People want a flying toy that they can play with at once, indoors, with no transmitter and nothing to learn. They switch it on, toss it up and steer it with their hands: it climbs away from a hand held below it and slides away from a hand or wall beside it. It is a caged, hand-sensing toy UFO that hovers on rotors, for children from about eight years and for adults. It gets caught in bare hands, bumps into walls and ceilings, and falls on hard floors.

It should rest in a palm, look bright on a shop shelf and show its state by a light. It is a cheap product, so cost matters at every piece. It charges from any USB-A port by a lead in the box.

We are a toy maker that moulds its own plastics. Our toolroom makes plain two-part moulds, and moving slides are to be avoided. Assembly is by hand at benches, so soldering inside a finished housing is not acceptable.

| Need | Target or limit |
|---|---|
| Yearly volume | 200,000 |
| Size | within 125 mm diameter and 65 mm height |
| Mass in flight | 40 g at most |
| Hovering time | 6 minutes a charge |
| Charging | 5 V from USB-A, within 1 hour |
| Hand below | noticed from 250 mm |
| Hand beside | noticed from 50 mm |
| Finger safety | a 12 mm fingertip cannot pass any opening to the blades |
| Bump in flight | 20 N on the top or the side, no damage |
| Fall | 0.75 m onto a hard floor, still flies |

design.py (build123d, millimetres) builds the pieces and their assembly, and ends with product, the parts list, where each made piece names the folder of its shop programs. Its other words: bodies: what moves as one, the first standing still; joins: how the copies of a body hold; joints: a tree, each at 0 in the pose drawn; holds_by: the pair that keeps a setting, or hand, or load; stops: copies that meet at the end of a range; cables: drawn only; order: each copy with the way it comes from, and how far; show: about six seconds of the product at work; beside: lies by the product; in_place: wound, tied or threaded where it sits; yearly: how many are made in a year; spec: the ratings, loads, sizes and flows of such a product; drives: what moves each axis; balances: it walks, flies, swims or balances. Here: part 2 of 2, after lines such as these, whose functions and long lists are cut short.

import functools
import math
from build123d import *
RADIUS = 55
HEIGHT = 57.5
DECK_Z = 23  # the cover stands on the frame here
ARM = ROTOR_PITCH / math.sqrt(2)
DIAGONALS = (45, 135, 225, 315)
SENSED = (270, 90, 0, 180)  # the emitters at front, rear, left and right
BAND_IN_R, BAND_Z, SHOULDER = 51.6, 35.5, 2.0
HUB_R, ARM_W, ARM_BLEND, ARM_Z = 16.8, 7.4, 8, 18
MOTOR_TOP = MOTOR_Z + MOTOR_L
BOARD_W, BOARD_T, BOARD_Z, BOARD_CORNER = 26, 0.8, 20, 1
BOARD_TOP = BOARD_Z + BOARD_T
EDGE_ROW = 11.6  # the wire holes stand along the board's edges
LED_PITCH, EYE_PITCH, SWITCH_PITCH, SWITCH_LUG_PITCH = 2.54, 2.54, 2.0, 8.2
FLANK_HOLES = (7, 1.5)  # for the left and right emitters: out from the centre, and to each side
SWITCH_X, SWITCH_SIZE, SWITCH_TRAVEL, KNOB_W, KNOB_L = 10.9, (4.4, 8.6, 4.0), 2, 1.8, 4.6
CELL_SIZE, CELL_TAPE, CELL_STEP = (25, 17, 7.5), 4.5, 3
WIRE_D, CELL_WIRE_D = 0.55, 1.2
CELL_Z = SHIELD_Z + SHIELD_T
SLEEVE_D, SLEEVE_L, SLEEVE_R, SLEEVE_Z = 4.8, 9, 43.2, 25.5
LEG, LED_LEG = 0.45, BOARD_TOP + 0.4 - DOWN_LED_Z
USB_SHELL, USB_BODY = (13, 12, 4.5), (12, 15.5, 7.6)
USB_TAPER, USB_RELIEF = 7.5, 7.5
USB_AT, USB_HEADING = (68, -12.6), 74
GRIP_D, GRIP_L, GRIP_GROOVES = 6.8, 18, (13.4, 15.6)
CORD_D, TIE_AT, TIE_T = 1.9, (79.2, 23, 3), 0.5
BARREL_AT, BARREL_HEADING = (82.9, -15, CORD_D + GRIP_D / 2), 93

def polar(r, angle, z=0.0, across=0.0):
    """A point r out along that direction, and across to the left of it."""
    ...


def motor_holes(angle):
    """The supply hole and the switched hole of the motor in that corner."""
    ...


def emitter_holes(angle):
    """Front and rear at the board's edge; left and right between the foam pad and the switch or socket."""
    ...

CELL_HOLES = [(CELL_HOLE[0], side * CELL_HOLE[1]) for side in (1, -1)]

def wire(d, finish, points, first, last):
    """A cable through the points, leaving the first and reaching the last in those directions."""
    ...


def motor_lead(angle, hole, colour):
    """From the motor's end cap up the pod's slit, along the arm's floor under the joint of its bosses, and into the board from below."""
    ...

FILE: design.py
def emitter_lead(angle, k, colour):
    """From a leg of the side emitter along the spoke's groove to the board."""
    hand, hole = math.copysign(1, -polar(1, angle)[1]), emitter_holes(angle)[k]
    side, leg, bed = hand * (2 * k - 1), SLEEVE_R - 1 - LED_LEG, DECK_Z - 0.5
    way = [(leg, SLEEVE_Z, LED_PITCH / 2), (leg - 4, DECK_Z + 1.2, 0.5), (leg - 9, bed + 0.2, 0.3), (HUB_R + 6, bed, 0.3), (HUB_R + 1.5, bed, 0.3), (HUB_R - 1, bed, 0.3)]
    loop = [polar(HUB_R - 3.8 + 0.5 * k, angle, DECK_Z + 0.1, hand * (0.6 + 1.2 * k)), polar(EDGE_ROW + 0.3, angle, DECK_Z + 0.2, hand * (hole[0] - 1.9)),
            polar(EDGE_ROW, angle, DECK_Z - 0.7, hand * (hole[0] - 0.4))]
    if angle in SENSED[2:]:  # straight in, over the switch or the socket
        r, across = FLANK_HOLES
        loop = [polar(r + 1.9, angle, DECK_Z + 0.2, side * across), polar(r + 0.4, angle, DECK_Z - 0.7, side * across)]
    return wire(WIRE_D, f"{colour} plastic", [polar(r, angle, z, side * t) for r, z, t in way] + loop + [(*hole, BOARD_TOP)], polar(-1, angle), (0, 0, -1))


def cell_lead(hole, colour):
    """From the cell's protection board, bowed round the switch, to the control board."""
    (x, y), tape = hole, CELL_Z + CELL_SIZE[2] - CELL_STEP
    return wire(CELL_WIRE_D, f"{colour} rubber", [(x - 1, y / 2, tape), (x - 0.1, y, BOARD_Z - 3), (x, y, BOARD_Z)], (0.25, math.copysign(0.8, y), 0.55), (0, 0, 1))


def cord():
    """The charging lead's cord, wound in two turns through its tie."""
    x, y, z = TIE_AT
    low, high, run = CORD_D / 2, 1.5 * CORD_D, CORD_D / 2 + 0.05
    start = Vector(*USB_AT, USB_BODY[2] / 2) + Vector(polar(USB_BODY[0] + USB_TAPER + USB_RELIEF, USB_HEADING))
    end = Vector(BARREL_AT) + Vector(polar(GRIP_L, BARREL_HEADING))
    upper = [(78.4, 32, 3.6), (78.5, 40, high), (78.5, 47.5, high), (80, 53.5, high), (85, 56.5, high), (90, 53.5, high), (89.5, 46, high), (83, 35, 3.3)]
    back = [(83, 16, 3.2), (86, 8, 1.4), (87, 1, low), (87, -4, low), (85.9, -6.6, low), (83.3, -7.7, low), (80.7, -6.6, low), (79.6, -4, low), (79.6, 1, low), (78.6, 12, low)]
    lower = [(77.5, 32, 1.3), (76.5, 39, low), (76.3, 46.5, low), (78, 52.5, low), (83.5, 54.5, low), (88.5, 51.5, low), (88, 45.5, low), (83, 36, 1.1)]
    turns = [(x - run, y, z + run), *upper, (x + run, y, z + run), *back, (x - run, y, z - run), *lower, (x + run, y, z - run), (80.6, 16, 2.6), (81.4, 9, 4.6)]
    return wire(CORD_D, YELLOW, [tuple(start), *turns, tuple(end)], polar(1, USB_HEADING), polar(-1, BARREL_HEADING))


BLUE, YELLOW, BLACK = "#1478f5 paint", "#fdc41e plastic", "black plastic"
MOTOR = "coreless DC motor 615, 3.7 V 1.1 A, 1.2 ohm, 62000 rpm unloaded"
SWITCH = "slide switch SPDT, right angle, 2 mm travel, 0.3 A"
LEAD = "USB-A to 2.0 x 0.6 barrel charging lead, 5 V 0.5 A"
ROTORS = range(1, 5)
PROPELLERS = ("Propeller CCW-1", "Propeller CW-1", "Propeller CCW-2", "Propeller CW-2")
LEAD_COPIES = ["USB plug body-1", "USB plug shell-1", "USB plug tongue-1", "Barrel plug body-1", "Barrel plug tip-1", "Twist tie-1"]
ABOVE, BELOW = [0, 0, 1], [0, 0, -1]


def spin(turns):
    return {f"rotor {k}": 360 * turns for k in ROTORS}


product = {
    "name": "Caged hand-sensing UFO quadcopter",
    "yearly": 200000,
    "pieces": {
        "Lower frame": {"folder": "lower_frame", "material": "ABS", "finish": BLUE},
        "Upper cage": {"folder": "upper_cage", "material": "ABS", "finish": BLUE},
        "Hub cover": {"folder": "hub_cover", "material": "ABS", "finish": BLUE},
        "Light dome": {"folder": "light_dome", "material": "PS", "finish": "#8f959c clear"},
        "Propeller CCW": {"folder": "propeller_ccw", "material": "PA6", "finish": BLACK},
        "Propeller CW": {"folder": "propeller_cw", "material": "PA6", "finish": BLACK},
        "Side sleeve": {"folder": "side_sleeve", "material": "PP", "finish": BLACK},
        "Down tube": {"folder": "down_tube", "material": "TPE", "finish": BLACK},
        "Foam pad": {"folder": "foam_pad", "material": "foam", "finish": "black foam"},
        "Socket pad": {"folder": "socket_pad", "material": "foam", "finish": "black foam"},
        "Cell shield": {"folder": "cell_shield", "material": "FR4", "finish": "#c8bf7e plastic"},
        "Control board": {"folder": "control_board", "material": "FR4", "finish": "green plastic"},
        "Motor can": {"bought": MOTOR, "material": "steel", "finish": "nickel", "grams": 1.5},
        "Motor rotor": {"bought": MOTOR, "material": "steel", "finish": "steel", "grams": 0.25},
        "Cell": {"bought": "lithium-polymer pouch cell 751725, 3.7 V 240 mAh 25C (50C in pulses, 2C charge), two leads, with a protection board that has its own thermistor", "finish": "aluminium", "grams": 6},
        "Switch body": {"bought": SWITCH, "finish": "steel", "grams": 0.25},
        "Switch knob": {"bought": SWITCH, "finish": BLACK, "grams": 0.04},
        "Charge socket": {"bought": "DC socket for a 2.0 x 0.6 barrel plug, 5 V 1 A, three through-hole legs", "material": "PA6", "finish": BLACK, "grams": 0.2},
        "IR emitter": {"bought": "infrared LED 3 mm, 940 nm, 1.3 V 20 mA 0.03 W", "finish": "#3a3f55 plastic", "grams": 0.08},
        "IR receiver": {"bought": "infrared receiver TSOP38438, 38 kHz, 2.5 to 5.5 V, with bent and sleeved legs", "finish": BLACK, "grams": 0.3},
        "Screw": {"bought": "TAPPING 1.4x7", "finish": "nickel"},
        "USB plug body": {"bought": LEAD, "material": "PVC", "finish": YELLOW, "grams": 2.6},
        "USB plug shell": {"bought": LEAD, "material": "steel", "finish": "nickel", "grams": 1.1},
        "USB plug tongue": {"bought": LEAD, "finish": "white plastic", "grams": 0.3},
        "Barrel plug body": {"bought": LEAD, "material": "PVC", "finish": YELLOW, "grams": 0.8},
        "Barrel plug tip": {"bought": LEAD, "material": "brass", "finish": "nickel", "grams": 0.15},
        "Twist tie": {"bought": "twist tie", "finish": "white plastic", "grams": 0.05},
    },
    "bodies": {
        "frame": ["Lower frame-1"],
        **{f"rotor {k}": [f"Motor rotor-{k}", PROPELLERS[k - 1]] for k in ROTORS},
        "knob": ["Switch knob-1"],
    },
    "joins": [
        *[[f"Motor can-{k}", "Lower frame-1", "press"] for k in ROTORS],
        *[[PROPELLERS[k - 1], f"Motor rotor-{k}", "press"] for k in ROTORS],
        ["Light dome-1", "Hub cover-1", "glue"],  # solvent cement on the masked underside
        *[[f"Side sleeve-{k}", "Lower frame-1", "snap"] for k in (1, 2, 3, 4)],
        *[[f"IR emitter-{k}", f"Side sleeve-{k}", "press"] for k in (1, 2, 3, 4)],
        ["Down tube-1", "IR emitter-5", "press"],
        *[[part, "Control board-1", "solder"] for part in ("IR emitter-5", "IR receiver-1", "Switch body-1", "Charge socket-1")],
        *[["Foam pad-1", other, "glue"] for other in ("Cell-1", "Control board-1")],
        ["Socket pad-1", "Charge socket-1", "glue"],
        ["Cell shield-1", "Cell-1", "glue"],
    ],
    "joints": [
        *[{"name": f"rotor {k}", "type": "hinge", "on": "frame", "moves": f"rotor {k}", "at": polar(ARM, DIAGONALS[k - 1], MOTOR_TOP), "axis": ABOVE if k % 2 else BELOW} for k in ROTORS],
        {"name": "power", "type": "slide", "on": "frame", "moves": "knob", "at": [SWITCH_X, 0, BOARD_Z - SWITCH_SIZE[2] / 2], "axis": [0, 1, 0], "range": [0, SWITCH_TRAVEL],
         "holds_by": ["Switch body-1", "Switch knob-1"]},
    ],
    "stops": [{"joint": "power", "at": at, "between": ["Switch knob-1", "Switch body-1"]} for at in (0, SWITCH_TRAVEL)],
    # Each rotor hovers at about 30,000 rpm and 0.32 mN m, and gives 16 gf at 40,000 rpm and 0.58 mN m: together 1.8 times the weight
    "drives": [{"joint": f"rotor {k}", "by": [f"Motor can-{k}", f"Motor rotor-{k}"], "rated": 0.0004, "peak": 0.0015, "speed": 40000 * 6, "brake": False} for k in ROTORS],
    "balances": True,  # it flies
    "beside": LEAD_COPIES,
    # Rails:
    #   VBAT  the cell, 3.7 V: red and black leads to J1; feeds the red light and the motors, 1.9 A hovering and 4.4 A at full throttle; it bears 6 A, and 12 A in pulses
    #   VUSB  the charging lead, 5 V 0.5 A, through the socket J2 to the charger U4: 0.3 A for about 45 minutes, with the red light D9 on until the cell is full
    #   VSW   VBAT behind the slide switch SW1, 0.1 A: regulator and the green and blue lights; off, it takes the gate drive from all four motors
    #   +3V0  the regulator U3, 3.0 V 60 mA: controller U1, inertial sensor U2, pressure sensor U5, receiver, emitters
    # Motors 1 to 4, 1.1 A each, 3.1 A stalled: low-side transistors Q1 to Q4 with diodes D1 to D4, two leads each through pod and arm
    # Their current returns through the shunt R15 to an input of U1, which holds the sum under 6 A, and stops all four within 0.2 s
    # when it is 1 A over what the throttle asks: a jammed rotor. While the lead is plugged in, U1 locks the motors out and sleeps, so that the charge ends
    # Front, rear, left and right emitters, 17 mA, one at a time: outputs of U1, two leads each along a spoke; down emitter and receiver stand on the board
    # There are no brakes or encoders; the motors' current does not pass through the switch
    "cables": [
        *[motor_lead(a, hole, colour) for k, a in enumerate(DIAGONALS) for hole, colour in zip(motor_holes(a), ("red", "blue") if k % 2 else ("white", "black"))],
        *[emitter_lead(a, k, colour) for a in SENSED for k, colour in enumerate(("red", "black"))],
        *[cell_lead(hole, colour) for hole, colour in zip(CELL_HOLES, ("red", "black"))],
        cord(),
    ],
    "order": [
        {"put": ["Lower frame-1"]},
        *[{"group": f"side sensor {k}", "steps": [{"put": [f"Side sleeve-{k}"]}, {"put": [f"IR emitter-{k}"], "from": polar(-1, a), "travel": 10}]} for k, a in enumerate(SENSED, 1)],
        {"group": "electronics", "steps": [
            {"put": ["Control board-1"]},
            {"put": ["Charge socket-1"], "from": BELOW, "travel": 10},
            {"put": ["Switch body-1", "Switch knob-1"], "from": BELOW, "travel": 10},
            {"put": ["IR emitter-5"], "from": BELOW, "travel": 10},
            {"put": ["Down tube-1"], "from": BELOW, "travel": 12},
            {"put": ["Socket pad-1"], "from": BELOW, "travel": 25},
            {"put": ["Foam pad-1"], "from": BELOW, "travel": 25},
            {"put": ["Cell-1"], "from": BELOW, "travel": 25},
            {"put": ["Cell shield-1"], "from": BELOW, "travel": 25},
            {"put": ["IR receiver-1"], "from": BELOW, "travel": 20}]},
        # All leads are soldered outside the frame, in a nest that holds board, motors and side sensors as they will lie; the set goes in as one
        {"put": ["@electronics", "@side sensor 1", "@side sensor 2", "@side sensor 3", "@side sensor 4", *(f"Motor {part}-{k}" for k in ROTORS for part in ("can", "rotor"))], "from": ABOVE, "travel": 40},
        {"group": "cover", "steps": [{"put": ["Hub cover-1"]}, {"put": ["Light dome-1"], "from": BELOW, "travel": 20}]},
        {"put": ["@cover"], "from": ABOVE, "travel": 25},
        {"put": [f"Screw-{k}" for k in range(1, 5)], "from": BELOW, "travel": 25},
        {"put": list(PROPELLERS), "from": ABOVE, "travel": 15},
        {"put": ["Upper cage-1"], "from": ABOVE, "travel": 20},
        {"put": [f"Screw-{k}" for k in range(5, 9)], "from": BELOW, "travel": 35},
        {"put": LEAD_COPIES[:5], "from": ABOVE, "travel": 15},
        {"put": LEAD_COPIES[5:], "in_place": "tied"},
    ],
    "show": [
        {"move": {"power": SWITCH_TRAVEL}, "seconds": 0.5},
        {"light": True, "seconds": 0.5},
        {"move": spin(1), "seconds": 1, "steady": True},
        {"move": spin(5), "seconds": 1.5, "steady": True},
        {"move": {**spin(7), "rotor 3": 360 * 9, "rotor 4": 360 * 9}, "seconds": 1.2, "steady": True},
        {"move": {"rotor 1": 360 * 11, "rotor 2": 360 * 9, "rotor 3": 360 * 13, "rotor 4": 360 * 11}, "seconds": 1.3, "steady": True},
    ],
    # Watts are those of hovering; the loads are bumps against a ceiling and a wall at about 1 m/s
    "spec": {"grams": 36, "volts": 3.7, "watts": 7, "run_hours": 0.1,
             "loads": [{"on": "Upper cage-1", "newtons": 20, "way": BELOW, "at": [0, 0, HEIGHT]},
                       {"on": "Upper cage-1", "newtons": 20, "way": [-1, 0, 0], "at": [RADIUS, 0, BAND_Z]}]},
}
